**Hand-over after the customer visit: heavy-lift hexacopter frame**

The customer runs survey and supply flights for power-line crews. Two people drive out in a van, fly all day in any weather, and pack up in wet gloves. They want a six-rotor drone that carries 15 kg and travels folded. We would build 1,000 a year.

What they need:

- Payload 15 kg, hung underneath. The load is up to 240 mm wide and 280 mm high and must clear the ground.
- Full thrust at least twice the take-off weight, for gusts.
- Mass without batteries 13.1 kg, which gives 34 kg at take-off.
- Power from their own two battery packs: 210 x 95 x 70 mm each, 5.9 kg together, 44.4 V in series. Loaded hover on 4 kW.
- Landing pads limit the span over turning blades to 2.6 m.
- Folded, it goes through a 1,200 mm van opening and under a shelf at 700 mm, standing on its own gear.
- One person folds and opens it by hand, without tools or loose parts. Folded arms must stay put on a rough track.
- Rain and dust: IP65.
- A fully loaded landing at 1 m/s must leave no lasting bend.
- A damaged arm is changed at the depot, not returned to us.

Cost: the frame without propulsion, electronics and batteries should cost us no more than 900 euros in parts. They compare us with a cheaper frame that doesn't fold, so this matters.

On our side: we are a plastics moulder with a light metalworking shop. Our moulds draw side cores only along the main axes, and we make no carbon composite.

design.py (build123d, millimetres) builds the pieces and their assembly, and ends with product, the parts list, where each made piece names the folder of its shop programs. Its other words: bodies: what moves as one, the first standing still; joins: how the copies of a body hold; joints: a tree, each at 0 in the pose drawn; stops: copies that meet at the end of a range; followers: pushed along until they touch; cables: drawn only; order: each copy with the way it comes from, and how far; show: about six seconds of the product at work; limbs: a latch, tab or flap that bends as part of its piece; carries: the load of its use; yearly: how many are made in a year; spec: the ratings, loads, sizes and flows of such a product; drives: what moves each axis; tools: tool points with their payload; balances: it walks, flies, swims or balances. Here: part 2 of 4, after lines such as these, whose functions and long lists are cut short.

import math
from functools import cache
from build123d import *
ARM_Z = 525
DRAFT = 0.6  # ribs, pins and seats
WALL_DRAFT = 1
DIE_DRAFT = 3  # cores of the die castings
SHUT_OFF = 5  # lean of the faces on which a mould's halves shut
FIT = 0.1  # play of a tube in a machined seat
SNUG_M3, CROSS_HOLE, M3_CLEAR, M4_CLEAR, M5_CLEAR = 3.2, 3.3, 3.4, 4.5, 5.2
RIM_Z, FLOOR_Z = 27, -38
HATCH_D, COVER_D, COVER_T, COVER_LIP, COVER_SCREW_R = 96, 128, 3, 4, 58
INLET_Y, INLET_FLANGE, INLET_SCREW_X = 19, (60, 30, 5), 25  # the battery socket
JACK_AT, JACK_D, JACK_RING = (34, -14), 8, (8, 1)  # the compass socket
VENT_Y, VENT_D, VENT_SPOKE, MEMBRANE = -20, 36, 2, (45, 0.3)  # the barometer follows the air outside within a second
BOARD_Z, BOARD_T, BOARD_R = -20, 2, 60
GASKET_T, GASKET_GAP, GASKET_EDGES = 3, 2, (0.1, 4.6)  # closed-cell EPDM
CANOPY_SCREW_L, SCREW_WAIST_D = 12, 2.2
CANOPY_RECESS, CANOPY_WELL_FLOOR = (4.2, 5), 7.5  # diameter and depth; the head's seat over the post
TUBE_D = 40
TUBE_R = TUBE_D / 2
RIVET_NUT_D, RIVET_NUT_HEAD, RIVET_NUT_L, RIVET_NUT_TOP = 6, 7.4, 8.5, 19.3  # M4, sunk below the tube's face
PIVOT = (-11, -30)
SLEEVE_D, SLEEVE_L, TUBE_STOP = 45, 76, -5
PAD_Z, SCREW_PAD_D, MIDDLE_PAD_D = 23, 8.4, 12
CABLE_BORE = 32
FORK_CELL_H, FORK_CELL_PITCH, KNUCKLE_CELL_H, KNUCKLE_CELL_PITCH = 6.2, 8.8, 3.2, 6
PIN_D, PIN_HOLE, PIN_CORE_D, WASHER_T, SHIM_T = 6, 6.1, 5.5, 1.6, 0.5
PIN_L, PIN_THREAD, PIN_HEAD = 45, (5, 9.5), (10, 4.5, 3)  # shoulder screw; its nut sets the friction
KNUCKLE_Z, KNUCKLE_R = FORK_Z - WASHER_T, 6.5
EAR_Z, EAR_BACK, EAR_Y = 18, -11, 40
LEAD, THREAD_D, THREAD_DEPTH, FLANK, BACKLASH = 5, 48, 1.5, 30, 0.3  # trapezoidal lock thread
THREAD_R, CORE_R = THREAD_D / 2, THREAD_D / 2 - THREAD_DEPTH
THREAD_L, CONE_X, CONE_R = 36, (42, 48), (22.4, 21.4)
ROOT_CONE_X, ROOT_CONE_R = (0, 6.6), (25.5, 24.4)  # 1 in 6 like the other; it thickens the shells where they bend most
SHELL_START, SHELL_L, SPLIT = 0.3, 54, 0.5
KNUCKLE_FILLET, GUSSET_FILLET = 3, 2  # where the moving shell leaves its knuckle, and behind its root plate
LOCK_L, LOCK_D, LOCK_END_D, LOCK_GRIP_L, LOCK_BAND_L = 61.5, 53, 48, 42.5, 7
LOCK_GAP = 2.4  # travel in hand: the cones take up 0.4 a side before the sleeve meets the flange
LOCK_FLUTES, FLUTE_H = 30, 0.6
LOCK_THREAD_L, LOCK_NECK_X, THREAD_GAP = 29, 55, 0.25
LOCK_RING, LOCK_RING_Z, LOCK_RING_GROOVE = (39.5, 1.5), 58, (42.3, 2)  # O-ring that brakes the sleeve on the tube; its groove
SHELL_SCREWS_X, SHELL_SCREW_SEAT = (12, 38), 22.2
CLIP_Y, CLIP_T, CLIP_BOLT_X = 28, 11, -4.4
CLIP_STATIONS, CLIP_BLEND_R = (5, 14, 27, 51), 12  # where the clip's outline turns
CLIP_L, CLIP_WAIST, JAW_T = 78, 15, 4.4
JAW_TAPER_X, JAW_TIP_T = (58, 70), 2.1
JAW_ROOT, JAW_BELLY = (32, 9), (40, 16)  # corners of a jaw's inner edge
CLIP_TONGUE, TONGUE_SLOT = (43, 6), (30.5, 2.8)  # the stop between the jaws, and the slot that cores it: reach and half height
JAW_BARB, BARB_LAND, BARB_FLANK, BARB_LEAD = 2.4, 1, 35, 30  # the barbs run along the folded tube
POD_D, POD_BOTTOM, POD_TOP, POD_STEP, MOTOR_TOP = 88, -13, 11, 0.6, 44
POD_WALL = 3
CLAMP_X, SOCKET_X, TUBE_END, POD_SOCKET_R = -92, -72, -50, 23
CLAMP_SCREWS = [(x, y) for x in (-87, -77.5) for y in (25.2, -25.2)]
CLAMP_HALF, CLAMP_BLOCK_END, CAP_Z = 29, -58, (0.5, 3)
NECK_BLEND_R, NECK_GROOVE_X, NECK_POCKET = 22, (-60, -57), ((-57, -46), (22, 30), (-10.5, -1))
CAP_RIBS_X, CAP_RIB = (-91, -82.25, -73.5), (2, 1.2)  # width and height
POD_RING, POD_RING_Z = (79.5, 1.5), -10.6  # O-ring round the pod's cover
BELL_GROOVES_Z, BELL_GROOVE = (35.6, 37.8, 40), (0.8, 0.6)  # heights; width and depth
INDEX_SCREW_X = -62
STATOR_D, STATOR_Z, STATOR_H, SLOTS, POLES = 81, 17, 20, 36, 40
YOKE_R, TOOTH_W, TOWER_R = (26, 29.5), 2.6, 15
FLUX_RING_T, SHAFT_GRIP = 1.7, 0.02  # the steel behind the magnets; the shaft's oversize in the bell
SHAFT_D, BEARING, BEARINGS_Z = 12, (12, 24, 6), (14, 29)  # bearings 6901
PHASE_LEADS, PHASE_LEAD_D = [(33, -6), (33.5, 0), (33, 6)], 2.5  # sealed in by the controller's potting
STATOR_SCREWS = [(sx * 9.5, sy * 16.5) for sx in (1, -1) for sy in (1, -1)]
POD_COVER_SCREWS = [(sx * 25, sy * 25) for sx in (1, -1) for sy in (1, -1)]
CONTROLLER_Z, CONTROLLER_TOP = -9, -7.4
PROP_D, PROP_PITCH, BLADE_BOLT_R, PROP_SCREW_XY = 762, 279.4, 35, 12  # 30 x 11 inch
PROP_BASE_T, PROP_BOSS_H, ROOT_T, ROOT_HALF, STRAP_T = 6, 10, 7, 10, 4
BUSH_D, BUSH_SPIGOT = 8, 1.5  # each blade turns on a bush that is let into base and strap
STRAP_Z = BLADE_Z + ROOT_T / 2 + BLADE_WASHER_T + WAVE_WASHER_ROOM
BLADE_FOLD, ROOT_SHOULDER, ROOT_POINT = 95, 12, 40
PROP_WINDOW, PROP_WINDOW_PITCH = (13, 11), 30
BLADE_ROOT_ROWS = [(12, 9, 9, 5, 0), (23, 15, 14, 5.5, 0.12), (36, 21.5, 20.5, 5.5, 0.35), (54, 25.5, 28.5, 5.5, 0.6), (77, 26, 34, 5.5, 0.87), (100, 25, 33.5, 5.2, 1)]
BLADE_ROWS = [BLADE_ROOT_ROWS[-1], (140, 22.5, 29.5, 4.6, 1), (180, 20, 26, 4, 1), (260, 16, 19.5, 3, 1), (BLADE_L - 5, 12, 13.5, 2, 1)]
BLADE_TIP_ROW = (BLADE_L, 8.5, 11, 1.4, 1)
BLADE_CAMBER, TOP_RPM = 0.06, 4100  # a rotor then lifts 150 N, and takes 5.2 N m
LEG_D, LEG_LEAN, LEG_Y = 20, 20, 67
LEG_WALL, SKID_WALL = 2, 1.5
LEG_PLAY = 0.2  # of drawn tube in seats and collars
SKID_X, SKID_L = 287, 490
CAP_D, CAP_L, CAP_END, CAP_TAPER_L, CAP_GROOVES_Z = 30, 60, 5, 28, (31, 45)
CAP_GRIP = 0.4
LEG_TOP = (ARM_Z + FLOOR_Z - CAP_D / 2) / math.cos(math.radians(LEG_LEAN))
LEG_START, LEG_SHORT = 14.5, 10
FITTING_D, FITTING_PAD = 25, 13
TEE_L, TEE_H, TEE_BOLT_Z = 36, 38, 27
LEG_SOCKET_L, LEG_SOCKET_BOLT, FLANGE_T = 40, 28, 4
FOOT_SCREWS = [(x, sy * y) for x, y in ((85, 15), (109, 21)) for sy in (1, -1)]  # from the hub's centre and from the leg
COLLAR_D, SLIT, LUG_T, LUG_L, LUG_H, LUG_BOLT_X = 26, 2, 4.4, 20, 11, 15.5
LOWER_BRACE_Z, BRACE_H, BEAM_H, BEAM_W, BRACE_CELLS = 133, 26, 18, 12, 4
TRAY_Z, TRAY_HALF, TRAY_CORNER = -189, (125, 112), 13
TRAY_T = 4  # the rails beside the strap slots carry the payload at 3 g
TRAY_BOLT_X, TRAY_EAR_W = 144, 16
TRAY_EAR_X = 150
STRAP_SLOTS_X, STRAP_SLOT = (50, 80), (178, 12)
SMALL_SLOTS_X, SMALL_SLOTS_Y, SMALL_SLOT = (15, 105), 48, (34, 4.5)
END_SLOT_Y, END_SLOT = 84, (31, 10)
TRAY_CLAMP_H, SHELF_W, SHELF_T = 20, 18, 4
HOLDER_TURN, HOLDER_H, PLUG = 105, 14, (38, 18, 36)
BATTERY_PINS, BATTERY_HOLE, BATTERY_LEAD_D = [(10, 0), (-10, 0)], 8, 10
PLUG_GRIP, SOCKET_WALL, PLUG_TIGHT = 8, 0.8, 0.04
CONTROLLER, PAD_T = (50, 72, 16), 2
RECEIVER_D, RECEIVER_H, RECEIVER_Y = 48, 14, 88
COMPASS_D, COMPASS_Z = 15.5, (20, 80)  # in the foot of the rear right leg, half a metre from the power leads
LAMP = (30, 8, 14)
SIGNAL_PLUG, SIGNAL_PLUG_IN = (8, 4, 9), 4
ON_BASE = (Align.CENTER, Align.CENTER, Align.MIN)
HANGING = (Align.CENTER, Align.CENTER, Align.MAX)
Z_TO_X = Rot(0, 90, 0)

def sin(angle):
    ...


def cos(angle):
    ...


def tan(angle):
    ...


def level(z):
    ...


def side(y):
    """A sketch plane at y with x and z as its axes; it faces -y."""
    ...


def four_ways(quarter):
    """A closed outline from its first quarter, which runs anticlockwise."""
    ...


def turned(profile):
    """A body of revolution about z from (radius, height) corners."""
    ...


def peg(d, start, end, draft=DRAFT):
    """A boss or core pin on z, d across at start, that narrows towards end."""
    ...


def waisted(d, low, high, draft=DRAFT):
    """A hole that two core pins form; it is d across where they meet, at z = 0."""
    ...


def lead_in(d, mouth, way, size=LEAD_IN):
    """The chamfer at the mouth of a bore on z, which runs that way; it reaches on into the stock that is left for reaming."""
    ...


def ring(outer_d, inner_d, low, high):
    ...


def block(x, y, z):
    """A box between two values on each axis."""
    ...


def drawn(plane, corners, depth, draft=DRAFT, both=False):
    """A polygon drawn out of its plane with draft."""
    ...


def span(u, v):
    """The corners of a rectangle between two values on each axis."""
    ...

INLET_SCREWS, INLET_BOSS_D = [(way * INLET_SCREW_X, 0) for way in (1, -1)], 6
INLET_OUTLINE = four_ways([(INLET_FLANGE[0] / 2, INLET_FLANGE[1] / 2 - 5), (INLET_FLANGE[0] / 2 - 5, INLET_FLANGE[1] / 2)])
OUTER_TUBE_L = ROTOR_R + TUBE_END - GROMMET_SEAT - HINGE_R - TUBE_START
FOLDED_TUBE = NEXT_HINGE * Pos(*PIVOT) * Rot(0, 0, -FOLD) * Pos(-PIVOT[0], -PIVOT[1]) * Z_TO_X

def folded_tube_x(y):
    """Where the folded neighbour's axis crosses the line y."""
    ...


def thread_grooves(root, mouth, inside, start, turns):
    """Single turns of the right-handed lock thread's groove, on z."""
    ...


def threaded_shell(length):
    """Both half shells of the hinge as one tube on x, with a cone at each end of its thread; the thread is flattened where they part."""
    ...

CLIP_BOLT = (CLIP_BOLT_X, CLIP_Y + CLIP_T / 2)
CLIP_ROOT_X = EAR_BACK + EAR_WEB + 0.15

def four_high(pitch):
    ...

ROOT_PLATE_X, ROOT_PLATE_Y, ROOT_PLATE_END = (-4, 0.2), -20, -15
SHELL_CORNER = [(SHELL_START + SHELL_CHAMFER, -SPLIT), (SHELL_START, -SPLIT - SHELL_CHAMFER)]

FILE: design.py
@cache
def moving_half_moulding():
    """The moving hinge half as it leaves the die, with stock in its pin hole. It alone carries the arm while this is unlocked."""
    shell, (x, y), back = threaded_shell(SHELL_L), PIVOT, ROOT_PLATE_X[0] + 0.1
    with BuildPart() as knuckle:
        with BuildSketch(level(-KNUCKLE_Z)):
            with Locations(PIVOT):
                Circle(KNUCKLE_R)
            Polygon((x, y + KNUCKLE_R), (x + 4, y - 5), (ROOT_PLATE_X[1] - 0.4, y + 1.5), (ROOT_PLATE_X[1] - 0.1, y + KNUCKLE_R), align=None)
        extrude(amount=2 * KNUCKLE_Z)
        with four_high(KNUCKLE_CELL_PITCH):
            add(drawn(side(y - KNUCKLE_R).reverse(), span((x + KNUCKLE_R - 1.3, 2), (-KNUCKLE_CELL_H / 2, KNUCKLE_CELL_H / 2)), 2 * KNUCKLE_R - 3, DIE_DRAFT), mode=Mode.SUBTRACT)
            add(drawn(side(y - KNUCKLE_R - 1).reverse(), span((x - KNUCKLE_R, 2), (-KNUCKLE_CELL_H / 2 - 0.1, KNUCKLE_CELL_H / 2 + 0.1)), 2.6, DIE_DRAFT), mode=Mode.SUBTRACT)
    with BuildPart() as sleeve_room:
        add(Z_TO_X * peg(SLEEVE_D + 1.2, x - 1, back, 0))
        fillet(sleeve_room.edges().filter_by(GeomType.CIRCLE).sort_by(Axis.X)[-1], GUSSET_FILLET)
        extrude(sleeve_room.faces().sort_by(Axis.X)[-1], amount=2)
    with BuildPart() as gusset:  # lies round the fixed half's sleeve
        add(drawn(level(-KNUCKLE_Z), [(x, y + KNUCKLE_R - 1), (ROOT_PLATE_X[0] + 1, y + KNUCKLE_R - 1), (ROOT_PLATE_X[0] + 1, -12), (x, y + KNUCKLE_R)], 2 * KNUCKLE_Z, 0))
        add(sleeve_room.part, mode=Mode.SUBTRACT)
    with BuildPart() as root:  # the shell's end runs out into the knuckle's faces in a radius
        with BuildSketch(side(-SPLIT)):
            Polygon(*span((back, 1), (-KNUCKLE_Z - KNUCKLE_FILLET, KNUCKLE_Z + KNUCKLE_FILLET)), align=None)
            with Locations((SHELL_START + 0.3, 0)), GridLocations(0, 2 * KNUCKLE_Z + TUBE_R, 1, 2):
                RectangleRounded(TUBE_R, TUBE_R, KNUCKLE_FILLET, align=(Align.MAX, Align.CENTER), mode=Mode.SUBTRACT)
        extrude(amount=THREAD_D)
        add(Z_TO_X * turned([(TUBE_R + FIT, back), (ROOT_CONE_R[0], back), *zip(ROOT_CONE_R, ROOT_CONE_X), (TUBE_R + FIT, ROOT_CONE_X[1])]), mode=Mode.INTERSECT)
    with BuildPart() as half:
        add(shell & drawn(level(-30), [*SHELL_CORNER, (SHELL_START + 0.4, -30), (SHELL_L - 1, -30), (SHELL_L - 0.1, -SPLIT)], 60, 0))
        add(root.part)
        with BuildPart() as plate:
            add(drawn(side(ROOT_PLATE_Y), span(ROOT_PLATE_X, (-KNUCKLE_Z - 1, KNUCKLE_Z + 1)), 15, both=True))
            add(block((-5, 1), (y + KNUCKLE_R - 1, ROOT_PLATE_END), (-KNUCKLE_Z, KNUCKLE_Z)), mode=Mode.INTERSECT)
            add(Z_TO_X * peg(CABLE_BORE + 2, -5, 1, 0), mode=Mode.SUBTRACT)
        add([knuckle.part, gusset.part])
        with Locations(PIVOT):
            add(waisted(PIN_CORE_D - 2 * KNUCKLE_Z * tan(DIE_DRAFT), -KNUCKLE_Z, KNUCKLE_Z, DIE_DRAFT), mode=Mode.SUBTRACT)
            add(lead_in(PIN_HOLE, KNUCKLE_Z, -1), mode=Mode.SUBTRACT)
        with Locations(*[Pos(x, -SHELL_SCREW_SEAT) * Rot(90, 0, 0) for x in SHELL_SCREWS_X]):
            add(turned([(0, -4), (1.6, -4), (1.6, -1.76), (3.36, 0), (3.45, 3), (0, 3)]), mode=Mode.SUBTRACT)  # ISO 10642 M3
    return half.part


def make_moving_half():
    moulding = moving_half_moulding()
    with BuildPart() as half:
        add(moulding)
        with Locations(PIVOT):
            Cylinder(PIN_HOLE / 2, 2 * KNUCKLE_Z, mode=Mode.SUBTRACT)
    return half.part


LOCK_BORE_R, LOCK_ROOT_R = CORE_R + THREAD_GAP, THREAD_R + THREAD_GAP
LOCK_RELIEF_R = LOCK_ROOT_R + 0.1
LOCK_THREAD_START = ROOT_CONE_X[1] + LOCK_RELIEF_R - LOCK_BORE_R
LOCK_CONE_Z = tuple(x - LOCK_GAP for x in CONE_X)
CONE_SLOPE = (CONE_R[0] - CONE_R[1]) / (CONE_X[1] - CONE_X[0])
LOCK_MOUTH_R = ROOT_CONE_R[0] - LOCK_GAP * CONE_SLOPE
# what the boring bar leaves: the mouth's cone, the thread's core and the far cone
LOCK_BORING = [(LOCK_MOUTH_R + 0.25, 0), (LOCK_MOUTH_R - 0.3 * CONE_SLOPE, 0.3), (LOCK_RELIEF_R, (LOCK_MOUTH_R - LOCK_RELIEF_R) / CONE_SLOPE), (LOCK_RELIEF_R, ROOT_CONE_X[1]),
               (LOCK_BORE_R, LOCK_THREAD_START), (LOCK_BORE_R, LOCK_CONE_Z[0] - (LOCK_BORE_R - CONE_R[0]) / CONE_SLOPE), (CONE_R[1], LOCK_CONE_Z[1])]
LOCK_GROOVE_Z = LEAD / 2 - LOCK_GAP  # where the groove passes the +x side


@cache
def lock_sleeve_moulding():
    """The lock sleeve as it leaves the mould, before its cones and its thread are turned."""
    mouth, neck = LOCK_D / 2, TUBE_R + 0.2
    waist, band = mouth - LOCK_GRIP_L * tan(DRAFT), mouth + FLUTE_H + 0.1
    with BuildPart() as sleeve:
        add(turned([(LOCK_RELIEF_R, 0), (band, 0), (band - LOCK_BAND_L * tan(DRAFT), LOCK_BAND_L), (mouth - LOCK_BAND_L * tan(DRAFT), LOCK_BAND_L + 1), (waist, LOCK_GRIP_L),
                    (LOCK_END_D / 2, LOCK_L - 1), (LOCK_END_D / 2 - 1, LOCK_L), (neck, LOCK_L), (neck + 0.1, LOCK_NECK_X), (CONE_R[1] + 0.1, LOCK_NECK_X - 1),
                    (CONE_R[1] + 0.2, LOCK_CONE_Z[1] - 2.4), (CONE_R[0] - 0.1, LOCK_CONE_Z[0] - 1), (LOCK_BORE_R - 0.1, ROOT_CONE_X[1])]))
        with PolarLocations(0, LOCK_FLUTES):
            add(drawn(level(0), span((mouth - 2, mouth + FLUTE_H), (-1.7, 1.7)), LOCK_GRIP_L - 2))
    return sleeve.part


def make_lock_sleeve():
    """Screwed home, its two cones wedge both half shells together at root and tip. Cones and thread lock themselves, and the O-ring
    in the neck brakes the sleeve against shaking loose, and keeps it where it is parked."""
    moulding = lock_sleeve_moulding()
    grooves = thread_grooves(LOCK_ROOT_R, LOCK_BORE_R - 0.3, True, LOCK_GROOVE_Z, LOCK_THREAD_L // LEAD + 2)
    with BuildPart() as sleeve:
        add(moulding)
        add(turned([(0, 0), *LOCK_BORING, (0, LOCK_CONE_Z[1])]), mode=Mode.SUBTRACT)
        add(peg(2 * LOCK_RELIEF_R, LOCK_THREAD_L, LOCK_CONE_Z[0], 0), mode=Mode.SUBTRACT)
        with Locations((0, 0, LOCK_RING_Z)):
            Cylinder(LOCK_RING_GROOVE[0] / 2, LOCK_RING_GROOVE[1], mode=Mode.SUBTRACT)
        for groove in grooves:
            add(groove, mode=Mode.SUBTRACT)
    return sleeve.part


JAW_Z, BARB_Z = TUBE_R + 0.1, TUBE_R - JAW_BARB
BARB_REACH = math.sqrt((TUBE_R + 0.02) ** 2 - BARB_Z ** 2)  # from the folded tube's axis to the crests, which touch it
BARB_START_X = folded_tube_x(CLIP_Y + CLIP_T) + 5
CLIP_CELLS, CLIP_CELL, CLIP_CELL_PITCH, CLIP_GRID_X = (5, 4), (4.2, 4.6), (6, 6.4), 13.6
EDGE_CELLS = [[(-0.5, 13.5), (11.5, 13.5), (5, 18.8), (2.5, 18.8), (-0.5, 15.5)], [(29.5, 10), (35, 14.8), (34.5, 15.5), (29.5, 13.4)]]


def about_x(half):
    """A closed outline from its upper half."""
    return [*half, *[(x, -z) for x, z in reversed(half)]]


def along_folded_tube(half):
    """A prism from the upper half of its section: reach from the folded tube's axis, and height."""
    return FOLDED_TUBE * drawn(level(0), [(z, reach) for reach, z in about_x(half)], OUTER_TUBE_L, 0)


def barb_zone():
    """The jaws' ends, which the mould's other half forms; their border leans, as the halves shut on it."""
    low, high = CLIP_Y - 1, CLIP_Y + CLIP_T
    return drawn(level(-TUBE_D), [(BARB_START_X - (high - low) * tan(SHUT_OFF), low), (CLIP_L + 1, low), (CLIP_L + 1, high), (BARB_START_X, high)], 2 * TUBE_D, 0)


def make_arm_clip():
    """A sprung fork that holds the next arm's tube when the ring is folded; a pull of 16 to 30 N at the pod frees it, and a knock of 1 g gives 11 N."""
    back, top, (flare, waist, rise, crest) = side(CLIP_Y).reverse(), JAW_Z + JAW_T, CLIP_STATIONS
    outside = [(CLIP_ROOT_X, EAR_Z), (0.3, EAR_Z), (0.3, PAD_Z - 1), (flare, PAD_Z - 1), (waist, CLIP_WAIST), (rise, CLIP_WAIST), (crest, top),
               *zip((*JAW_TAPER_X, CLIP_L), (top, JAW_Z + JAW_TIP_T, JAW_Z + JAW_TIP_T))]
    inside = [(CLIP_L, JAW_Z), (crest - 1, JAW_Z), JAW_BELLY, JAW_ROOT, (JAW_ROOT[0], CLIP_TONGUE[1]), CLIP_TONGUE, (CLIP_TONGUE[0], TONGUE_SLOT[1]), TONGUE_SLOT]
    seat = FOLDED_TUBE * peg(TUBE_D + 0.04, 0, OUTER_TUBE_L, 0) & block((0, BARB_START_X), (0, 2 * CLIP_Y), (-TUBE_D, TUBE_D))
    open_by = top - BARB_Z
    lead = [(BARB_REACH + BARB_LAND, BARB_Z), (BARB_REACH + BARB_LAND + open_by / tan(BARB_LEAD), top)]
    with BuildPart() as barbs:
        add(drawn(back, span((BARB_START_X, CLIP_L), (-JAW_Z - 1, JAW_Z + 1)), CLIP_T))
        add(along_folded_tube([(-TUBE_D, top), (BARB_REACH - open_by / tan(BARB_FLANK), top), (BARB_REACH, BARB_Z), *lead]), mode=Mode.SUBTRACT)
    with BuildPart() as clip:
        with BuildSketch(back) as plan:
            Polygon(*about_x(outside + inside), align=None)
            fillet([v for v in plan.vertices() if round(v.X, 1) in (waist, rise, crest, crest - 1, JAW_BELLY[0], *JAW_TAPER_X)], CLIP_BLEND_R)
            fillet([v for v in plan.vertices() if round(v.X, 1) == JAW_ROOT[0]], 1.5)
        extrude(amount=CLIP_T, dir=back.z_dir, taper=DRAFT)
        add(seat, mode=Mode.SUBTRACT)
        add(drawn(back, span((0, CLIP_L + 2), (-JAW_Z - 0.25, JAW_Z + 0.25)), CLIP_T) & barb_zone(), mode=Mode.SUBTRACT)  # behind the barbs the draft runs the other way
        add(barbs.part)
        add(along_folded_tube(lead), mode=Mode.SUBTRACT)
        with BuildSketch(side(CLIP_Y + CLIP_T)):
            with Locations((CLIP_GRID_X, 0)), GridLocations(*CLIP_CELL_PITCH, *CLIP_CELLS):
                Rectangle(*CLIP_CELL)
            for cell in EDGE_CELLS:
                Polygon(*cell, align=None)
                Polygon(*[(x, -z) for x, z in reversed(cell)], align=None)
        extrude(amount=CLIP_T - 2.5, taper=WALL_DRAFT, mode=Mode.SUBTRACT)
        with Locations(CLIP_BOLT):
            add(waisted(M3_CLEAR - 0.2, -PAD_Z, PAD_Z), mode=Mode.SUBTRACT)
    return clip.part


# ---------------------------------------------------------------- landing gear; z runs up the leg, +x points outboard

LEG_R = LEG_D / 2
LEG_L = LEG_TOP - LEG_SHORT - LEG_START
SEAT_D, SEAT_DRILL, SEAT_PASSAGE = LEG_D + LEG_PLAY, LEG_D, 17  # reamed seats of legs and skids
FOOT_X = SKID_X - LEG_TOP * sin(LEG_LEAN)
LEVEL_ON_LEG = Plane((0, 0, 0), x_dir=(cos(LEG_LEAN), 0, -sin(LEG_LEAN)), z_dir=(sin(LEG_LEAN), 0, cos(LEG_LEAN)))
TRAY_CLAMP_Z = (ARM_Z + TRAY_Z - TRAY_T - CAP_D / 2 + COLLAR_D / 2 * sin(LEG_LEAN)) / cos(LEG_LEAN)
# The tray clamp is bolted through its leg; the upper brace stands on it, and the plug holder on that.
BRACES_Z = (LOWER_BRACE_Z, TRAY_CLAMP_Z + (TRAY_CLAMP_H + BRACE_H) / 2)
HOLDER_Z = BRACES_Z[1] + (BRACE_H + HOLDER_H) / 2
SHELF_BOLT = SKID_X - TRAY_CLAMP_Z * sin(LEG_LEAN) - COLLAR_D / 2 * cos(LEG_LEAN) - TRAY_BOLT_X
SHELF_L = SHELF_BOLT + TRAY_EAR_W / 2
SHELF_END = (-COLLAR_D / 2 - SHELF_L * cos(LEG_LEAN), SHELF_L * sin(LEG_LEAN))
LUG_HALF = SLIT / 2 + LUG_T
UPPER_BOLTS_Z = (TRAY_CLAMP_Z, LEG_TOP - LEG_SOCKET_BOLT)  # they lie along the skid, where a landing does not stress the leg


def make_leg():
    with BuildPart() as leg:
        add(ring(LEG_D, LEG_D - 2 * LEG_WALL, 0, LEG_L))
        with Locations(Pos(0, 0, TEE_BOLT_Z - LEG_START) * Z_TO_X, *[Pos(0, 0, z - LEG_START) * Rot(90, 0, 0) for z in UPPER_BOLTS_Z]):
            Cylinder(SNUG_M3 / 2, LEG_D + 2, mode=Mode.SUBTRACT)
    return leg.part


def make_skid():
    with BuildPart() as skid:
        add(Rot(90, 0, 0) * ring(LEG_D, LEG_D - 2 * SKID_WALL, -SKID_L / 2, SKID_L / 2))
        with Locations((0, LEG_Y), (0, -LEG_Y)):
            Cylinder(SNUG_M3 / 2, LEG_D + 2, rotation=(0, 90, 0), mode=Mode.SUBTRACT)
    return skid.part


def make_skid_cap():
    outer, inner = CAP_D / 2, LEG_R - CAP_GRIP
    with BuildPart() as cap:
        with BuildSketch(Plane.XZ):
            with BuildLine():
                Polyline((outer, CAP_L - 10), (outer, CAP_TAPER_L), (outer - 2.2, 0), (inner + 1, 0), (inner, 1.5), (inner, CAP_L - CAP_END), (0, CAP_L - CAP_END), (0, CAP_L), (outer - 9, CAP_L))
                RadiusArc((outer - 9, CAP_L), (outer, CAP_L - 10), 10.5)
            make_face()
            with Locations(*[(outer + 0.4, z) for z in CAP_GROOVES_Z]):
                Circle(1.1, mode=Mode.SUBTRACT)
        revolve(axis=Axis.Z)
    return cap.part


def reamed_seat(mouth, bottom):
    """A leg's seat on z: drilled and reamed; the leg stands on the cone that the drill's point leaves."""
    way, drill = math.copysign(1, bottom - mouth), SEAT_DRILL / 2
    return turned([(0, mouth), (SEAT_D / 2, mouth), (SEAT_D / 2, bottom), (drill, bottom), (0, bottom + way * drill / tan(59))])


def skid_tee_cores():
    """The rooms for the skid and for the leg, with stock for reaming."""
    skid = Rot(90, 0, 0) * (waisted(SEAT_DRILL - 0.8, -TEE_L / 2, TEE_L / 2, WALL_DRAFT) + [lead_in(SEAT_D, way * TEE_L / 2, -way) for way in (1, -1)])
    return skid, peg(SEAT_DRILL - 0.1, TEE_H, LEG_START, WALL_DRAFT) + peg(SEAT_PASSAGE, LEG_START, 0, WALL_DRAFT) + lead_in(SEAT_D, TEE_H, -1)


@cache
def skid_tee_moulding():
    cores = skid_tee_cores()
    with BuildPart() as tee:
        Cylinder(FITTING_D / 2, TEE_L, rotation=(90, 0, 0))
        Cylinder(FITTING_D / 2 - 0.1, TEE_H, align=ON_BASE)
        with Locations((0, 0, 0), (0, 0, TEE_BOLT_Z)):
            Cylinder(4, 2 * FITTING_PAD, rotation=(0, 90, 0))
            Cylinder(CROSS_HOLE / 2, 2 * FITTING_PAD, rotation=(0, 90, 0), mode=Mode.SUBTRACT)
        for core in cores:
            add(core, mode=Mode.SUBTRACT)
    return tee.part


def make_skid_tee():
    moulding = skid_tee_moulding()
    with BuildPart() as tee:
        add(moulding)
        Cylinder(SEAT_D / 2, TEE_L, rotation=(90, 0, 0), mode=Mode.SUBTRACT)
        add(reamed_seat(TEE_H, LEG_START), mode=Mode.SUBTRACT)
    return tee.part


FLANGE_PLAN, LEAD_GROOVE = [(14, 8), (2, 27), (-9, 27), (-35, 21)], 2.7


def lead_groove():
    """The compass lead's way from the leg's bore, under the hub's floor."""
    with BuildPart() as groove:
        add(drawn(level(-LEG_SHORT), span((FLANGE_PLAN[-1][0] - 2, 0), (-LEAD_GROOVE / 2, LEAD_GROOVE / 2)), LEG_SOCKET_L, -DRAFT))
        split(bisect_by=LEVEL_ON_LEG.offset(-LEAD_GROOVE), keep=Keep.TOP)
    return groove.part


@cache
def leg_socket_moulding():
    above, plan = 15, [*FLANGE_PLAN, *[(x, -y) for x, y in reversed(FLANGE_PLAN)]]
    top, pad = level(above).reverse(), FITTING_PAD + (above + LEG_SOCKET_BOLT) * tan(DRAFT)
    with BuildPart() as flange:
        with BuildSketch(top) as outline:
            Polygon(*plan, align=None)
            fillet(outline.vertices(), 5)
        extrude(amount=2 * above, dir=top.z_dir, taper=WALL_DRAFT)
        split(bisect_by=LEVEL_ON_LEG.offset(-FLANGE_T), keep=Keep.TOP)
    with BuildPart() as gusset:
        add(drawn(top, span((FLANGE_PLAN[-1][0] + 2, 0), (-2.2, 2.2)), above + LEG_SOCKET_L))
        add(drawn(side(3), [(FLANGE_PLAN[-1][0], above), (-LEG_R, 4 - LEG_SOCKET_L), (0, above)], 6, 0), mode=Mode.INTERSECT)
    with BuildPart() as socket:
        add(peg(FITTING_D + 1.6, above, -LEG_SOCKET_L, WALL_DRAFT))
        add([flange.part, gusset.part, drawn(top, span((-4, 4), (-pad, pad)), above + LEG_SOCKET_BOLT + 5)])
        split(bisect_by=LEVEL_ON_LEG, keep=Keep.BOTTOM)
        add(peg(SEAT_DRILL - 0.1, -LEG_SOCKET_L, -LEG_SHORT, WALL_DRAFT), mode=Mode.SUBTRACT)
        add([peg(SEAT_PASSAGE + 1, -LEG_SHORT, above, WALL_DRAFT), lead_in(SEAT_D, -LEG_SOCKET_L, 1), lead_groove()], mode=Mode.SUBTRACT)
    return socket.part


def make_leg_socket():
    moulding = leg_socket_moulding()
    with BuildPart() as socket:
        add(moulding)
        add(reamed_seat(-LEG_SOCKET_L, -LEG_SHORT), mode=Mode.SUBTRACT)
        with Locations((0, 0, -LEG_SOCKET_BOLT)):
            Cylinder(CROSS_HOLE / 2, FITTING_D + 4, rotation=(90, 0, 0), mode=Mode.SUBTRACT)
        with Locations(LEVEL_ON_LEG), Locations(*[(x - FOOT_X, y) for x, y in FOOT_SCREWS]):
            Cylinder(M4_CLEAR / 2, FLANGE_T, align=HANGING, mode=Mode.SUBTRACT)
    return socket.part


def window(corners, half):
    """An opening along z that widens from the parting to both faces."""
    return drawn(level(0), corners, half, -DRAFT, both=True)


def leg_ring(height):
    """A ring on z, and the bore to take from it."""
    half, outer = height / 2, COLLAR_D / 2
    solid = turned([(0, -half), (outer - half * tan(WALL_DRAFT), -half), (outer, 0), (outer - half * tan(WALL_DRAFT), half), (0, half)])
    return solid, waisted(SEAT_D, -half, half, WALL_DRAFT) + [lead_in(SEAT_D + 0.4, way * half, -way) for way in (1, -1)]


def collar(height):
    """A ring on z with a pair of lugs towards +x, and the bore, slit and bolt hole to take from it."""
    band, bore = leg_ring(height)
    with BuildPart() as solid:
        add(band)
        add(drawn(level(0), span((0, LUG_L), (-LUG_HALF, LUG_HALF)), LUG_H / 2, both=True))
    with BuildPart() as room:
        add(bore)
        add(window(span((0, LUG_L + 1), (-SLIT / 2, SLIT / 2)), height / 2))
        with Locations((LUG_BOLT_X, 0)):
            Cylinder(M3_CLEAR / 2, 2 * LUG_HALF + 2, rotation=(90, 0, 0))
    return solid.part, room.part


def cross_bolt_seat():
    """The pads of a cross bolt along y, and its hole."""
    return (Rot(90, 0, 0) * peg(d, -reach, reach, 0) for d, reach in ((8, FITTING_PAD), (CROSS_HOLE, FITTING_PAD + 1)))


def make_leg_brace():
    (solid, room), wall = collar(BRACE_H), 2.4
    pitch = (2 * LEG_Y - COLLAR_D + wall) / BRACE_CELLS
    with BuildPart() as brace:
        add(drawn(level(0), span((-BEAM_W / 2, BEAM_W / 2), (-LEG_Y, LEG_Y)), BEAM_H / 2, both=True))
        with GridLocations(0, pitch, 1, BRACE_CELLS):
            add(window(span((wall - BEAM_W / 2, BEAM_W / 2 - wall), ((wall - pitch) / 2, (pitch - wall) / 2)), BEAM_H / 2), mode=Mode.SUBTRACT)
        with Locations((0, LEG_Y), (0, -LEG_Y)):
            add(solid)
            add(room, mode=Mode.SUBTRACT)
    return brace.part

def make_tray_clamp():
    (solid, room), (pads, bolt_hole), (end_x, end_z), root = leg_ring(TRAY_CLAMP_H), cross_bolt_seat(), SHELF_END, -COLLAR_D / 2
    thick, low, web = SHELF_T / cos(LEG_LEAN), -TRAY_CLAMP_H / 2 + 1, 2.4
    with BuildPart() as channel:
        add(drawn(level(low), span((end_x - 2, root - 0.2), (web - SHELF_W / 2, SHELF_W / 2 - web)), TRAY_CLAMP_H))
        split(bisect_by=Plane((root, 0, -thick), z_dir=LEVEL_ON_LEG.z_dir), keep=Keep.BOTTOM)
    with BuildPart() as clamp:
        add(drawn(level(end_z).reverse(), span((end_x, -7), (-SHELF_W / 2, SHELF_W / 2)), end_z - low))
        add(drawn(side(SHELF_W), [(-6, 0), (root, 0), (end_x, end_z), (end_x, end_z - thick), (root, low), (-6, low)], 2 * SHELF_W, 0), mode=Mode.INTERSECT)
        add(channel.part, mode=Mode.SUBTRACT)
        with BuildSketch(level(low)):
            with Locations((root - SHELF_BOLT * cos(LEG_LEAN) - SHELF_T / 2 * sin(LEG_LEAN), 0)):
                SlotOverall(M4_CLEAR + 2, M4_CLEAR + 0.3)
        extrude(amount=TRAY_CLAMP_H, taper=DRAFT, mode=Mode.SUBTRACT)
        add([solid, pads])
        add([room, bolt_hole], mode=Mode.SUBTRACT)
    return clamp.part


PLUG_X, PLUG_Z = FITTING_PAD + 4 + PLUG[0] / 2, 3  # the pack's plug goes in from below, past the tray clamp's bolt


def make_plug_holder():
    (solid, room), (pads, bolt_hole), wall = collar(HOLDER_H), cross_bolt_seat(), 2.2
    x, y = PLUG[0] / 2 + FIT, PLUG[1] / 2 + FIT
    with BuildPart() as holder:
        add(solid)
        add(drawn(level(0), span((-PLUG_X - x - wall, -PLUG_X + x + wall), (-y - wall, y + wall)), HOLDER_H / 2, both=True))
        with GridLocations(0, LEG_R + wall, 1, 2):
            add(drawn(level(0), span((-PLUG_X + x, -LEG_R / 2), (-wall / 2, wall / 2)), HOLDER_H / 2 - 1, both=True))
        with Locations((-PLUG_X, 0)):
            add(pads)
            add([window(span((-x, x), (-y, y)), HOLDER_H / 2), bolt_hole], mode=Mode.SUBTRACT)
        add(room, mode=Mode.SUBTRACT)
    return holder.part


TRAY_BOLTS = [(sx * TRAY_BOLT_X, sy * LEG_Y) for sx in (1, -1) for sy in (1, -1)]


def make_battery_tray():
    (x, y), ear = TRAY_HALF, TRAY_EAR_W / 2
    quarter = [(x, LEG_Y - ear - 12), (x + 10, LEG_Y - ear), (TRAY_EAR_X, LEG_Y - ear), (TRAY_EAR_X, LEG_Y + ear), (x + 10, LEG_Y + ear),
               (x, LEG_Y + ear + 10), (x, y - TRAY_CORNER), (x - TRAY_CORNER, y)]
    with BuildPart() as tray:
        with BuildSketch() as plan:
            Polygon(*four_ways(quarter), align=None)
            fillet(plan.vertices(), 5)
            with Locations(*[(way * at, 0) for at in STRAP_SLOTS_X for way in (1, -1)]):
                SlotOverall(*STRAP_SLOT, rotation=90, mode=Mode.SUBTRACT)
            with Locations(*[(way * at, 0) for at in SMALL_SLOTS_X for way in (1, -1)]), GridLocations(0, 2 * SMALL_SLOTS_Y, 1, 2):
                SlotOverall(*SMALL_SLOT, rotation=90, mode=Mode.SUBTRACT)
            with GridLocations(0, 2 * END_SLOT_Y, 1, 2):
                SlotOverall(*END_SLOT, mode=Mode.SUBTRACT)
            with Locations(*TRAY_BOLTS):
                Circle(M4_CLEAR / 2, mode=Mode.SUBTRACT)
        extrude(amount=TRAY_T)
    return tray.part


# ---------------------------------------------------------------- propulsion unit and propeller, bought

POD_R = POD_D / 2
POD_ROOM_R, POD_CEILING = POD_R - POD_WALL, POD_TOP - 2.5
MAGNET_R = (STATOR_D / 2 + 0.4, POD_R - FLUX_RING_T)
FLUX_RING_Z = (POD_TOP + 1.5, BELL_GROOVES_Z[-1])  # it meets the bell in the top groove
BELL_SHOULDER_Z = BEARINGS_Z[1] + BEARING[2]
COIL_END = 2.2
TERMINAL_X, LEAD_PASSAGE = -27, ((-12, 12), (-7, 7))
TRANSISTORS_X, TRANSISTOR_PITCH, CAPACITOR_PITCH = 6, (12, 14), 50
PROP_SCREWS = [(sx * PROP_SCREW_XY, sy * PROP_SCREW_XY) for sx in (1, -1) for sy in (1, -1)]


def make_pod_mount():
    with BuildPart() as mount:
        with BuildSketch(level(POD_BOTTOM)) as plan:
            Circle(POD_R)
            Polygon(*span((SOCKET_X, 0), (-POD_SOCKET_R - 1, POD_SOCKET_R + 1)), align=None)
            fillet([v for v in plan.vertices() if SOCKET_X < v.X < 0], NECK_BLEND_R)
        extrude(amount=POD_TOP - POD_STEP - POD_BOTTOM)
        add(peg(POD_D - 2 * POD_STEP, POD_TOP - POD_STEP, POD_TOP, 0))
        add(Z_TO_X * peg(2 * POD_SOCKET_R, CLAMP_X, -POD_R - 1.5, 0))
        add(block((CLAMP_X + 1, CLAMP_BLOCK_END), (-CLAMP_HALF, CLAMP_HALF), (POD_BOTTOM + 1, 0)))
        add(block((CLAMP_X, SOCKET_X), (-CLAMP_HALF, CLAMP_HALF), (0, CLAMP_HALF)), mode=Mode.SUBTRACT)
        add(Z_TO_X * ring(2 * POD_SOCKET_R + 1, 2 * POD_SOCKET_R - 1.6, *NECK_GROOVE_X) & block((SOCKET_X, 0), (-TUBE_R, TUBE_R), (POD_TOP, CLAMP_HALF)), mode=Mode.SUBTRACT)
        pocket = block(*NECK_POCKET)
        add([pocket, pocket.mirror(Plane.XZ)], mode=Mode.SUBTRACT)
        add([Z_TO_X * peg(TUBE_D + FIT, CLAMP_X, TUBE_END, 0), Z_TO_X * lead_in(TUBE_D + FIT, CLAMP_X, 1)], mode=Mode.SUBTRACT)
        add(Z_TO_X * lead_in(TUBE_D + FIT, SOCKET_X, 1) & block((SOCKET_X, 0), (-CLAMP_HALF, CLAMP_HALF), (0, CLAMP_HALF)), mode=Mode.SUBTRACT)
        add(block((TUBE_END, TERMINAL_X), *LEAD_PASSAGE), mode=Mode.SUBTRACT)
        add(Pos(INDEX_SCREW_X, 0) * peg(7, -TUBE_R - 1, -POD_SOCKET_R - 0.5, 0))
        add(peg(2 * POD_ROOM_R, POD_BOTTOM, POD_CEILING, 0), mode=Mode.SUBTRACT)
        for places, d in ((PHASE_LEADS, PHASE_LEAD_D + 0.2), (STATOR_SCREWS, M3_CLEAR)):
            with Locations(*places):
                Cylinder(d / 2, POD_TOP, align=ON_BASE, mode=Mode.SUBTRACT)
        with Locations(*POD_COVER_SCREWS):
            add(peg(9, CONTROLLER_TOP, POD_CEILING, 0))
            add(peg(3, CONTROLLER_TOP, CONTROLLER_TOP + 9, 0), mode=Mode.SUBTRACT)
        with Locations(*CLAMP_SCREWS):
            Cylinder(1.5, 10, align=HANGING, mode=Mode.SUBTRACT)
        with Locations((INDEX_SCREW_X, 0)):
            Cylinder(1.5, POD_SOCKET_R + 1, align=HANGING, mode=Mode.SUBTRACT)
    return mount.part


def make_pod_cap():
    with BuildPart() as cap:
        add(Z_TO_X * peg(TUBE_D + 4, CLAMP_X, SOCKET_X - 0.5, 0))
        with Locations(*[(x, 0) for x in CAP_RIBS_X]):
            Cylinder(TUBE_R + 2 + CAP_RIB[1], CAP_RIB[0], rotation=(0, 90, 0))
        add(block((CLAMP_X + 1, SOCKET_X - 0.5), (-CLAMP_HALF, CLAMP_HALF), CAP_Z))
        split(bisect_by=level(CAP_Z[0]), keep=Keep.TOP)
        add(Z_TO_X * peg(TUBE_D, CLAMP_X, SOCKET_X, 0), mode=Mode.SUBTRACT)
        with Locations(*CLAMP_SCREWS):
            Cylinder(M3_CLEAR / 2, 2 * CAP_Z[1], mode=Mode.SUBTRACT)
    return cap.part


def make_pod_cover():
    with BuildPart() as cover:
        add(turned([(0, POD_BOTTOM - 1.5), (10, POD_BOTTOM - 1.5), (13, POD_BOTTOM), (POD_ROOM_R, POD_BOTTOM), (POD_ROOM_R, CONTROLLER_Z),
                    (POD_ROOM_R - 3, CONTROLLER_Z), (POD_ROOM_R - 3, POD_BOTTOM + 2), (0, POD_BOTTOM + 2)]))
        with Locations(*[Pos(x, y, POD_BOTTOM) * Rot(180, 0, 0) for x, y in POD_COVER_SCREWS]):
            Cylinder(4, CONTROLLER_Z - POD_BOTTOM, align=HANGING)
            CounterSinkHole(1.6, 3.36, counter_sink_angle=90)
        add(ring(POD_D, POD_RING[0], POD_RING_Z - 1, POD_RING_Z + 1), mode=Mode.SUBTRACT)
    return cover.part


def make_motor_controller():
    with BuildPart() as controller:
        add(peg(2 * POD_ROOM_R - 1, CONTROLLER_Z, CONTROLLER_TOP, 0))
        with Locations(*POD_COVER_SCREWS):
            Hole(M3_CLEAR / 2, 2 * POD_TOP)
        add(block((TERMINAL_X, TERMINAL_X + 6), (-11, 11), (CONTROLLER_TOP, 6)))
        with Locations((TRANSISTORS_X, 0, CONTROLLER_TOP)), GridLocations(*TRANSISTOR_PITCH, 3, 2):  # transistors under their heat bridge
            Box(9, 10, POD_CEILING - CONTROLLER_TOP, align=ON_BASE)
        with Locations((0, 0, CONTROLLER_TOP + 6)), GridLocations(0, CAPACITOR_PITCH, 1, 2):  # capacitors
            Cylinder(6.2, 30, rotation=(0, 90, 0))
    return controller.part


def make_stator_base():
    (_, seat_d, width), (low, high) = BEARING, BEARINGS_Z
    seat, web = seat_d / 2, STATOR_Z + STATOR_H / 2
    with BuildPart() as base:
        add(turned([(seat, POD_TOP), (YOKE_R[1], POD_TOP), (YOKE_R[1], POD_TOP + 2.5), (TOWER_R, POD_TOP + 2.5), (TOWER_R, web - 1.5), (YOKE_R[0] - 2, web - 1.5),
                    (YOKE_R[0] - 2, STATOR_Z), (YOKE_R[0], STATOR_Z), (YOKE_R[0], STATOR_Z + STATOR_H), (YOKE_R[0] - 2, STATOR_Z + STATOR_H), (YOKE_R[0] - 2, web + 1.5),
                    (TOWER_R, web + 1.5), (TOWER_R, high + width), (seat, high + width), (seat, high), (seat - 1.2, high), (seat - 1.2, low + width), (seat, low + width)]))
        with Locations(*[(x, y, POD_TOP) for x, y in STATOR_SCREWS]):
            Cylinder(4.3, 9, align=ON_BASE)
            Cylinder(1.5, 7.5, align=ON_BASE, mode=Mode.SUBTRACT)
    return base.part


def make_stator_core():
    """A bonded stack of insulated electrical steel sheets, 0.2 thick."""
    with BuildPart() as core:
        with BuildSketch(level(STATOR_Z)):
            Circle(YOKE_R[1])
            with PolarLocations(STATOR_D / 2 - 0.1, SLOTS):
                Rectangle(STATOR_D / 2 - YOKE_R[0], TOOTH_W, align=(Align.MAX, Align.CENTER))
                Rectangle(1.2, 5.2, align=(Align.MAX, Align.CENTER))
            Circle(YOKE_R[0], mode=Mode.SUBTRACT)
        extrude(amount=STATOR_H)
    return core.part


def make_stator_winding():
    """21 turns of 0.7 wire on each tooth, in delta with four parallel paths."""
    inner, outer, low, high = YOKE_R[1] + 0.5, STATOR_D / 2 - 1.6, STATOR_Z - COIL_END, STATOR_Z + STATOR_H + COIL_END
    with BuildPart() as coil:
        add(drawn(level(low), [(inner, -2.4), (outer, -3.1), (outer, 3.1), (inner, 2.4)], high - low, 0))
        add(block((inner, outer), (-TOOTH_W / 2, TOOTH_W / 2), (STATOR_Z, STATOR_Z + STATOR_H)), mode=Mode.SUBTRACT)
    with BuildPart() as winding:
        add(ring(2 * inner + 11, 2 * inner + 3, low - 0.8, low + 0.4))
        with PolarLocations(0, SLOTS):
            add(coil.part)
    return winding.part


def bell_grooves():
    return [ring(POD_D + 1, POD_D - 2 * BELL_GROOVE[1], z, z + BELL_GROOVE[0]) for z in BELL_GROOVES_Z]


def make_rotor_bell():
    """The rotor's aluminium cap; its spigot centres the flux ring and reaches down to the magnets."""
    seam, shoulder, spigot = FLUX_RING_Z[1], BELL_SHOULDER_Z, STATOR_Z + STATOR_H
    with BuildPart() as bell:
        add(turned([(MAGNET_R[0], spigot), (MAGNET_R[1], spigot), (MAGNET_R[1], seam), (POD_R, seam), (POD_R, MOTOR_TOP - 2), (POD_R - 1, MOTOR_TOP - 1.2), (24, MOTOR_TOP),
                    (SHAFT_D / 2, MOTOR_TOP), (SHAFT_D / 2, shoulder), (SHAFT_D / 2 + 1.7, shoulder), (SHAFT_D / 2 + 1.7, shoulder + 1), (21, shoulder + 1),
                    (23, MOTOR_TOP - 3.5), (MAGNET_R[0], MOTOR_TOP - 3.5)]))
        add(bell_grooves()[-1], mode=Mode.SUBTRACT)
        with Locations(*[(x, y, MOTOR_TOP) for x, y in PROP_SCREWS]):
            Cylinder(2, 9, align=HANGING, mode=Mode.SUBTRACT)
    return bell.part


def make_flux_ring():
    """The rotor's skirt of low-carbon steel, which carries the flux from each magnet to the next."""
    with BuildPart() as skirt:
        add(ring(POD_D, 2 * MAGNET_R[1], *FLUX_RING_Z))
        add(bell_grooves()[:-1], mode=Mode.SUBTRACT)
    return skirt.part


def make_rotor_magnets():
    """N42SH magnets, drawn as one with the glue between them"""
    with BuildPart() as magnets:
        with BuildSketch(level(STATOR_Z)):
            Circle(MAGNET_R[1])
            Circle(MAGNET_R[1] - 0.3, mode=Mode.SUBTRACT)
            with PolarLocations(MAGNET_R[0], POLES):
                Rectangle(MAGNET_R[1] - MAGNET_R[0] - 0.15, 5.4, align=(Align.MIN, Align.CENTER))
        extrude(amount=STATOR_H)
    return magnets.part


def make_rotor_shaft():
    with BuildPart() as shaft:
        add(peg(SHAFT_D, POD_TOP + 0.8, BELL_SHOULDER_Z, 0))
        add(peg(SHAFT_D + SHAFT_GRIP, BELL_SHOULDER_Z, MOTOR_TOP, 0))
        add(ring(SHAFT_D + 1, SHAFT_D - 1, BEARINGS_Z[0] - 1, BEARINGS_Z[0]), mode=Mode.SUBTRACT)
    return shaft.part


def make_snap_ring():
    with BuildPart() as snap:
        add(ring(SHAFT_D + 3.5, SHAFT_D - 1, BEARINGS_Z[0] - 1, BEARINGS_Z[0]))
        add(block((0, SHAFT_D), (-1, 1), (0, MOTOR_TOP)), mode=Mode.SUBTRACT)
    return snap.part


def make_ring(outer_d, inner_d, thick):
    """A washer or a bearing's ring."""
    with BuildPart() as washer:
        add(ring(outer_d, inner_d, 0, thick))
    return washer.part


BLADE_BOLTS = [(BLADE_BOLT_R, 0), (-BLADE_BOLT_R, 0)]
PROP_HALF_W, PROP_HUB_D, PROP_BOSS_D = 9, 15, 16
BOLT_SEAT, BOLT_SINK = 5.6, 3  # over the strap's underside; depth of the heads in their bosses
BUSH_Z = (MOTOR_TOP + PROP_BOSS_H - BUSH_SPIGOT, STRAP_Z + BUSH_SPIGOT)
STOP_X = BLADE_BOLT_R - (ROOT_HALF - PROP_HALF_W * cos(BLADE_FOLD)) / sin(BLADE_FOLD)  # the block whose corners stop the blades


def clamp_windows():
    with BuildSketch() as windows:
        with GridLocations(PROP_WINDOW_PITCH, 0, 2, 1):
            RectangleRounded(*PROP_WINDOW, 2.5)
    return windows.sketch


def make_prop_base():
    with BuildPart() as base:
        with BuildSketch():
            SlotCenterToCenter(2 * BLADE_BOLT_R, 2 * PROP_HALF_W)
            RectangleRounded(2 * PROP_SCREW_XY + 10, 2 * PROP_SCREW_XY + 10, 5)
        extrude(amount=PROP_BASE_T)
        Box(2 * STOP_X, 2 * PROP_HALF_W, STRAP_Z - MOTOR_TOP - 0.2, align=ON_BASE)  # the strap is drawn down on the bushes alone
        with Locations(*[(x, y, PROP_BASE_T) for x, y in PROP_SCREWS]):
            Cylinder(4.2, STRAP_Z, align=ON_BASE, mode=Mode.SUBTRACT)
            Cylinder(M4_CLEAR / 2, PROP_BASE_T, align=HANGING, mode=Mode.SUBTRACT)
        extrude(clamp_windows(), amount=STRAP_Z, mode=Mode.SUBTRACT)
        with Locations(*BLADE_BOLTS):
            Cylinder(PROP_BOSS_D / 2, PROP_BOSS_H, align=ON_BASE)
            Cylinder(2.5, PROP_BOSS_H, align=ON_BASE, mode=Mode.SUBTRACT)  # M5
            add(peg(BUSH_D, PROP_BOSS_H - BUSH_SPIGOT, PROP_BOSS_H, 0), mode=Mode.SUBTRACT)
    return base.part


def make_prop_strap():
    with BuildPart() as strap:
        with BuildSketch():
            SlotCenterToCenter(2 * BLADE_BOLT_R, 2 * PROP_HALF_W - 2)
            with Locations(*BLADE_BOLTS):
                Circle(PROP_HALF_W)
            add(clamp_windows(), mode=Mode.SUBTRACT)
        extrude(amount=STRAP_T)
        Cylinder(PROP_HUB_D / 2, STRAP_T + 1, align=ON_BASE)
        with Locations(*BLADE_BOLTS):
            add(turned([(0, 0), (PROP_BOSS_D / 2, 0), (PROP_BOSS_D / 2, BOLT_SEAT), (PROP_BOSS_D / 2 - 2, BOLT_SEAT + BOLT_SINK), (0, BOLT_SEAT + BOLT_SINK)]))
            Hole(M5_CLEAR / 2)
            add([peg(BUSH_D, 0, BUSH_SPIGOT, 0), peg(CAP_HEADS[5][0] + 0.7, BOLT_SEAT, BOLT_SEAT + BOLT_SINK, 0)], mode=Mode.SUBTRACT)
    return strap.part


def aerofoil(at, lead, trail, thick, grown):
    """A blade's cambered section at a distance from its bolt, on the propeller's helix; the leading edge lies towards +y."""
    chord, pitch = lead + trail, grown * math.degrees(math.atan2(PROP_PITCH, 2 * math.pi * (BLADE_BOLT_R + at)))

    def point(share, height):
        y, z = lead - share * chord, height * thick + grown * BLADE_CAMBER * chord * (4 * share * (1 - share) - 0.7)
        return Vector(at, y * cos(pitch) - z * sin(pitch), y * sin(pitch) + z * cos(pitch))

    shape = [(1, 0.06), (0.65, 0.33), (0.3, 0.49), (0.07, 0.33), (0, 0), (0.07, -0.33), (0.3, -0.49), (0.65, -0.33), (1, -0.06)]
    points = [point(*corner) for corner in shape]
    return Wire([Edge.make_spline(points, parameters=[0, 3.5, 7, 9.4, 10.4, 11.4, 13.8, 17.3, 20.8]), Edge.make_line(points[-1], points[0])])


@cache
def make_blade_ccw():
    with BuildPart() as blade:
        with BuildSketch(level(-ROOT_T / 2)) as root:
            Circle(ROOT_HALF)
            Polygon((0, -ROOT_HALF), (ROOT_SHOULDER, -ROOT_HALF), (ROOT_POINT, 0), (ROOT_SHOULDER, ROOT_HALF), (0, ROOT_HALF), align=None)
            fillet(root.vertices().sort_by(Axis.X)[-1], 2)
        extrude(amount=ROOT_T)
        for rows in (BLADE_ROOT_ROWS, BLADE_ROWS, [BLADE_ROWS[-1], BLADE_TIP_ROW]):
            add(Solid.make_loft([aerofoil(*row) for row in rows]))
        Hole(BUSH_D / 2 + 0.04)
    return blade.part


def make_blade_cw():
    other = make_blade_ccw()
    with BuildPart() as blade:
        add(other)
        mirror(about=Plane.XZ, mode=Mode.REPLACE)
    return blade.part


# ---------------------------------------------------------------- electrics, bought

def keyed(length, width):
    """A plug's outline, with two corners taken off one end; on a power plug that is the minus pole, as on the XT series."""
    x, y, key = length / 2, width / 2, min(length, width) / 3
    if length > width:
        return [(x, y), (key - x, y), (-x, y - key), (-x, key - y), (key - x, -y), (x, -y)]
    return [(x, y), (-x, y), (-x, key - y), (key - x, -y), (x - key, -y), (x, key - y)]


def make_socket(size, pins, pin_d):
    x, y, height = size
    with BuildPart() as socket:
        add(drawn(level(0), keyed(x, y), height, 0))
        add(drawn(level(height / 2), keyed(x - 2 * SOCKET_WALL, y - 2 * SOCKET_WALL), height / 2, 0), mode=Mode.SUBTRACT)
        with Locations(*pins):
            Cylinder(pin_d / 2, BOARD_T + 1, align=HANGING)
    return socket.part


def make_plug(size):
    x, y, height = size
    with BuildPart() as plug:
        add(drawn(level(height), keyed(x, y), PLUG_GRIP, 0))
        add(drawn(level(height / 2), keyed(*(across - 2 * SOCKET_WALL + PLUG_TIGHT for across in (x, y))), height / 2, 0))
    return plug.part


def make_battery_plug():
    x, y, height = PLUG
    with BuildPart() as plug:
        add(drawn(level(-height / 2), keyed(x, y), height, 0))
        add(drawn(level(-height / 2), keyed(x - 2, y - 2), height / 3, 0), mode=Mode.SUBTRACT)
        with Locations(*BATTERY_PINS):
            Cylinder(5, height / 2 - 1, align=HANGING)
        with Locations((0, 0, -PLUG_Z)):
            Cylinder(CROSS_HOLE / 2, y, rotation=(90, 0, 0), mode=Mode.SUBTRACT)
    return plug.part


INLET_SEAT, INLET_THREAD = FLOOR_Z - BOARD_Z, 6
INLET_MOUTH, HUB_PLUG_H = INLET_SEAT - 2 * COVER_T, 18


def make_battery_socket():
    """It hangs under the power board; its flange is screwed to the bottom cover, which takes the plug's force."""
    x, y, height = PLUG
    with BuildPart() as socket:
        add(drawn(level(INLET_MOUTH), keyed(x, y), -INLET_MOUTH, 0))
        add(drawn(level(INLET_SEAT + GASKET_GAP), INLET_OUTLINE, INLET_FLANGE[2], 0))
        add(drawn(level(INLET_MOUTH), keyed(x - 2, y - 2), height / 3, 0), mode=Mode.SUBTRACT)
        with Locations(*[(*place, INLET_SEAT) for place in INLET_SCREWS]):
            Cylinder(INLET_BOSS_D / 2, GASKET_GAP, align=ON_BASE)
            Cylinder(1.5, INLET_THREAD, align=ON_BASE, mode=Mode.SUBTRACT)  # M3
        with Locations(*BATTERY_PINS):
            Cylinder(BATTERY_HOLE / 2 - 0.1, BOARD_T + 1, align=ON_BASE)
    return socket.part


def make_hub_plug():
    x, y, height = PLUG
    with BuildPart() as plug:
        add(drawn(level(-HUB_PLUG_H), keyed(x, y), HUB_PLUG_H, 0))
        add(drawn(level(0), keyed(x - 2 + PLUG_TIGHT, y - 2 + PLUG_TIGHT), height / 3, 0))
    return plug.part


JACK_L, JACK_TAIL, JACK_PLUG, JACK_THREAD = 13, 8, (10.5, 26), 5


def make_compass_socket():
    with BuildPart() as socket:
        add(peg(JACK_D, -JACK_L, JACK_TAIL, 0))
        with BuildSketch():
            RegularPolygon(6.5, 6, major_radius=False)
        extrude(amount=3)
    return socket.part


def make_compass_plug():
    d, length = JACK_PLUG
    with BuildPart() as plug:
        add(turned([(0, 0), (JACK_D / 2, 0), (JACK_D / 2, JACK_THREAD), (d / 2, JACK_THREAD), (d / 2, -length / 2), (d / 4, JACK_THREAD - length), (0, JACK_THREAD - length)]))
    return plug.part


SIGNAL_Z = PAD_T + CONTROLLER[2] / 2
ARM_PORTS = [(sx * CONTROLLER[0] / 2, y) for sx, y in ((1, 0), (1, 22), (-1, 22), (-1, 0), (-1, -22), (1, -22))]
END_PORTS = [(0, CONTROLLER[1] / 2), *[(x, -CONTROLLER[1] / 2) for x in (-16, 0, 16)]]
SIDE_PORTS = [*ARM_PORTS, (CONTROLLER[0] / 2, -11)]
PORTS = [Plane((x, y, SIGNAL_Z), x_dir=(0, 1, 0), z_dir=(x, 0, 0)) for x, y in SIDE_PORTS] + [Plane((x, y, SIGNAL_Z), x_dir=(1, 0, 0), z_dir=(0, y, 0)) for x, y in END_PORTS]


def make_signal_plug(tight=PLUG_TIGHT):
    x, y, length = SIGNAL_PLUG
    with BuildPart() as plug:
        add(drawn(level(-SIGNAL_PLUG_IN), keyed(x + tight, y + tight), length, 0))
    return plug.part


def make_case(size, lift=0):
    """The case of a bought module."""
    with BuildPart() as case:
        with BuildSketch(level(lift)):
            RectangleRounded(*size[:2], 3)
        extrude(amount=size[2])
        chamfer(case.edges().group_by(Axis.Z)[-1], 1)
    return case.part


def make_flight_controller():
    case, plug = make_case(CONTROLLER, PAD_T), make_signal_plug(tight=0)
    with BuildPart() as controller:
        add(case)
        with Locations(*PORTS):
            add(plug, mode=Mode.SUBTRACT)
    return controller.part


def make_foam_pad():
    with BuildPart() as pad:
        Box(CONTROLLER[0] - 6, CONTROLLER[1] - 6, PAD_T, align=ON_BASE)
    return pad.part


def make_vent_membrane():
    with BuildPart() as membrane:
        Cylinder(MEMBRANE[0] / 2, MEMBRANE[1], align=ON_BASE)
    return membrane.part


def make_satellite_receiver():
    with BuildPart() as puck:
        Cylinder(RECEIVER_D / 2, RECEIVER_H, align=ON_BASE)
        fillet(puck.edges().group_by(Axis.Z)[-1], 4)
    return puck.part


def make_compass():
    """A potted stick; the cross bolt of the leg's foot passes through it."""
    with BuildPart() as stick:
        add(peg(COMPASS_D, *COMPASS_Z, 0))
        chamfer(stick.edges().filter_by(GeomType.CIRCLE), 1)
        with Locations((0, 0, TEE_BOLT_Z)):
            Cylinder(SNUG_M3 / 2, COMPASS_D, rotation=(0, 90, 0), mode=Mode.SUBTRACT)
    return stick.part


def make_status_lamp():
    width, depth, height = LAMP
    with BuildPart() as lamp:
        Box(width + 6, height + 4, depth, align=HANGING)
        with GridLocations(width / 3, 0, 3, 1):
            Box(5, 5, 1.6, align=ON_BASE)
    return lamp.part


# ---------------------------------------------------------------- standard parts

CAP_HEADS = {3: (5.5, 3, 2.5), 4: (7, 4, 3), 5: (8.5, 5, 4)}  # ISO 4762: head, its height, key
BUTTON_HEADS = {3: (5.7, 1.65, 2), 4: (7.6, 2.2, 2.5)}  # ISO 7380
WASHERS_T = {4: 0.8, 5: 1}  # ISO 7089
NUTS = {3: (5.5, 2.4, 4), 4: (7, 3.2, 5), 5: (8, 4.7, 6.2), 8: (13, 4, 4)}  # ISO 10511 and ISO 4035: flats, hexagon's height, height


def make_screw(standard, d, length):
    tip = [(0, -length), (0.38 * d, -length), (d / 2, 0.12 * d - length)]
    if standard == "ISO4762":
        head, top, key = CAP_HEADS[d]
        profile = [(d / 2, 0), (head / 2, 0), (head / 2, 0.9 * top), (0.45 * head, top)]
    elif standard == "ISO7380":
        head, top, key = BUTTON_HEADS[d]
        profile = [(d / 2, 0), (head / 2, 0), (head / 2, 0.15 * top), (0.45 * head, 0.4 * top), (0.25 * head, top)]
    else:
        top, key = 0, 2
        profile = [(d / 2, -0.62 * d), (1.12 * d, 0)]
    with BuildPart() as screw:
        add(turned([*tip, *profile, (0, top)]))
        with BuildSketch(level(top)):
            RegularPolygon(key / 2, 6, major_radius=False)
        extrude(amount=-max(0.55 * top, 1.1), mode=Mode.SUBTRACT)
    return screw.part


def make_canopy_screw():
    """Its shank is waisted between head and thread"""
    screw = make_screw("ISO4762", 3, CANOPY_SCREW_L)
    with BuildPart() as waisted_screw:
        add(screw)
        add(ring(4, SCREW_WAIST_D, -CANOPY_WELL_FLOOR, 0), mode=Mode.SUBTRACT)
    return waisted_screw.part


def make_fold_pin():
    (head, top, key), (d, length) = PIN_HEAD, PIN_THREAD
    with BuildPart() as pin:
        add(turned([(0, -PIN_L - length), (0.38 * d, -PIN_L - length), (d / 2, 0.12 * d - PIN_L - length), (d / 2, -PIN_L), (PIN_D / 2, -PIN_L), (PIN_D / 2, 0),
                    (head / 2, 0), (head / 2, 0.9 * top), (0.45 * head, top), (0, top)]))
        with BuildSketch(level(top)):
            RegularPolygon(key / 2, 6, major_radius=False)
        extrude(amount=-0.55 * top, mode=Mode.SUBTRACT)
    return pin.part


def make_nut(d):
    flats, hexagon, height = NUTS[d]
    with BuildPart() as nut:
        with BuildSketch():
            RegularPolygon(flats / 2, 6, major_radius=False)
        extrude(amount=hexagon)
        add(peg(0.94 * flats, 0, height, 0))
        Hole(d / 2)
    return nut.part


def make_insert(d, size):
    with BuildPart() as insert:
        add(ring(size[0], d, -size[1], 0))
    return insert.part


def make_o_ring(bore, cord):
    with BuildPart() as o_ring:
        Torus((bore + cord) / 2, cord / 2)
    return o_ring.part


def make_rivet_nut():  # its skirt, which is upset behind the wall, is left straight
    body, head = RIVET_NUT_D / 2, RIVET_NUT_HEAD / 2
    with BuildPart() as nut:
        add(turned([(2, -RIVET_NUT_L), (body, -RIVET_NUT_L), (body, body - head), (head, 0), (2.3, 0), (2.3, -RIVET_NUT_L / 3), (2, -RIVET_NUT_L / 3)]))
    return nut.part
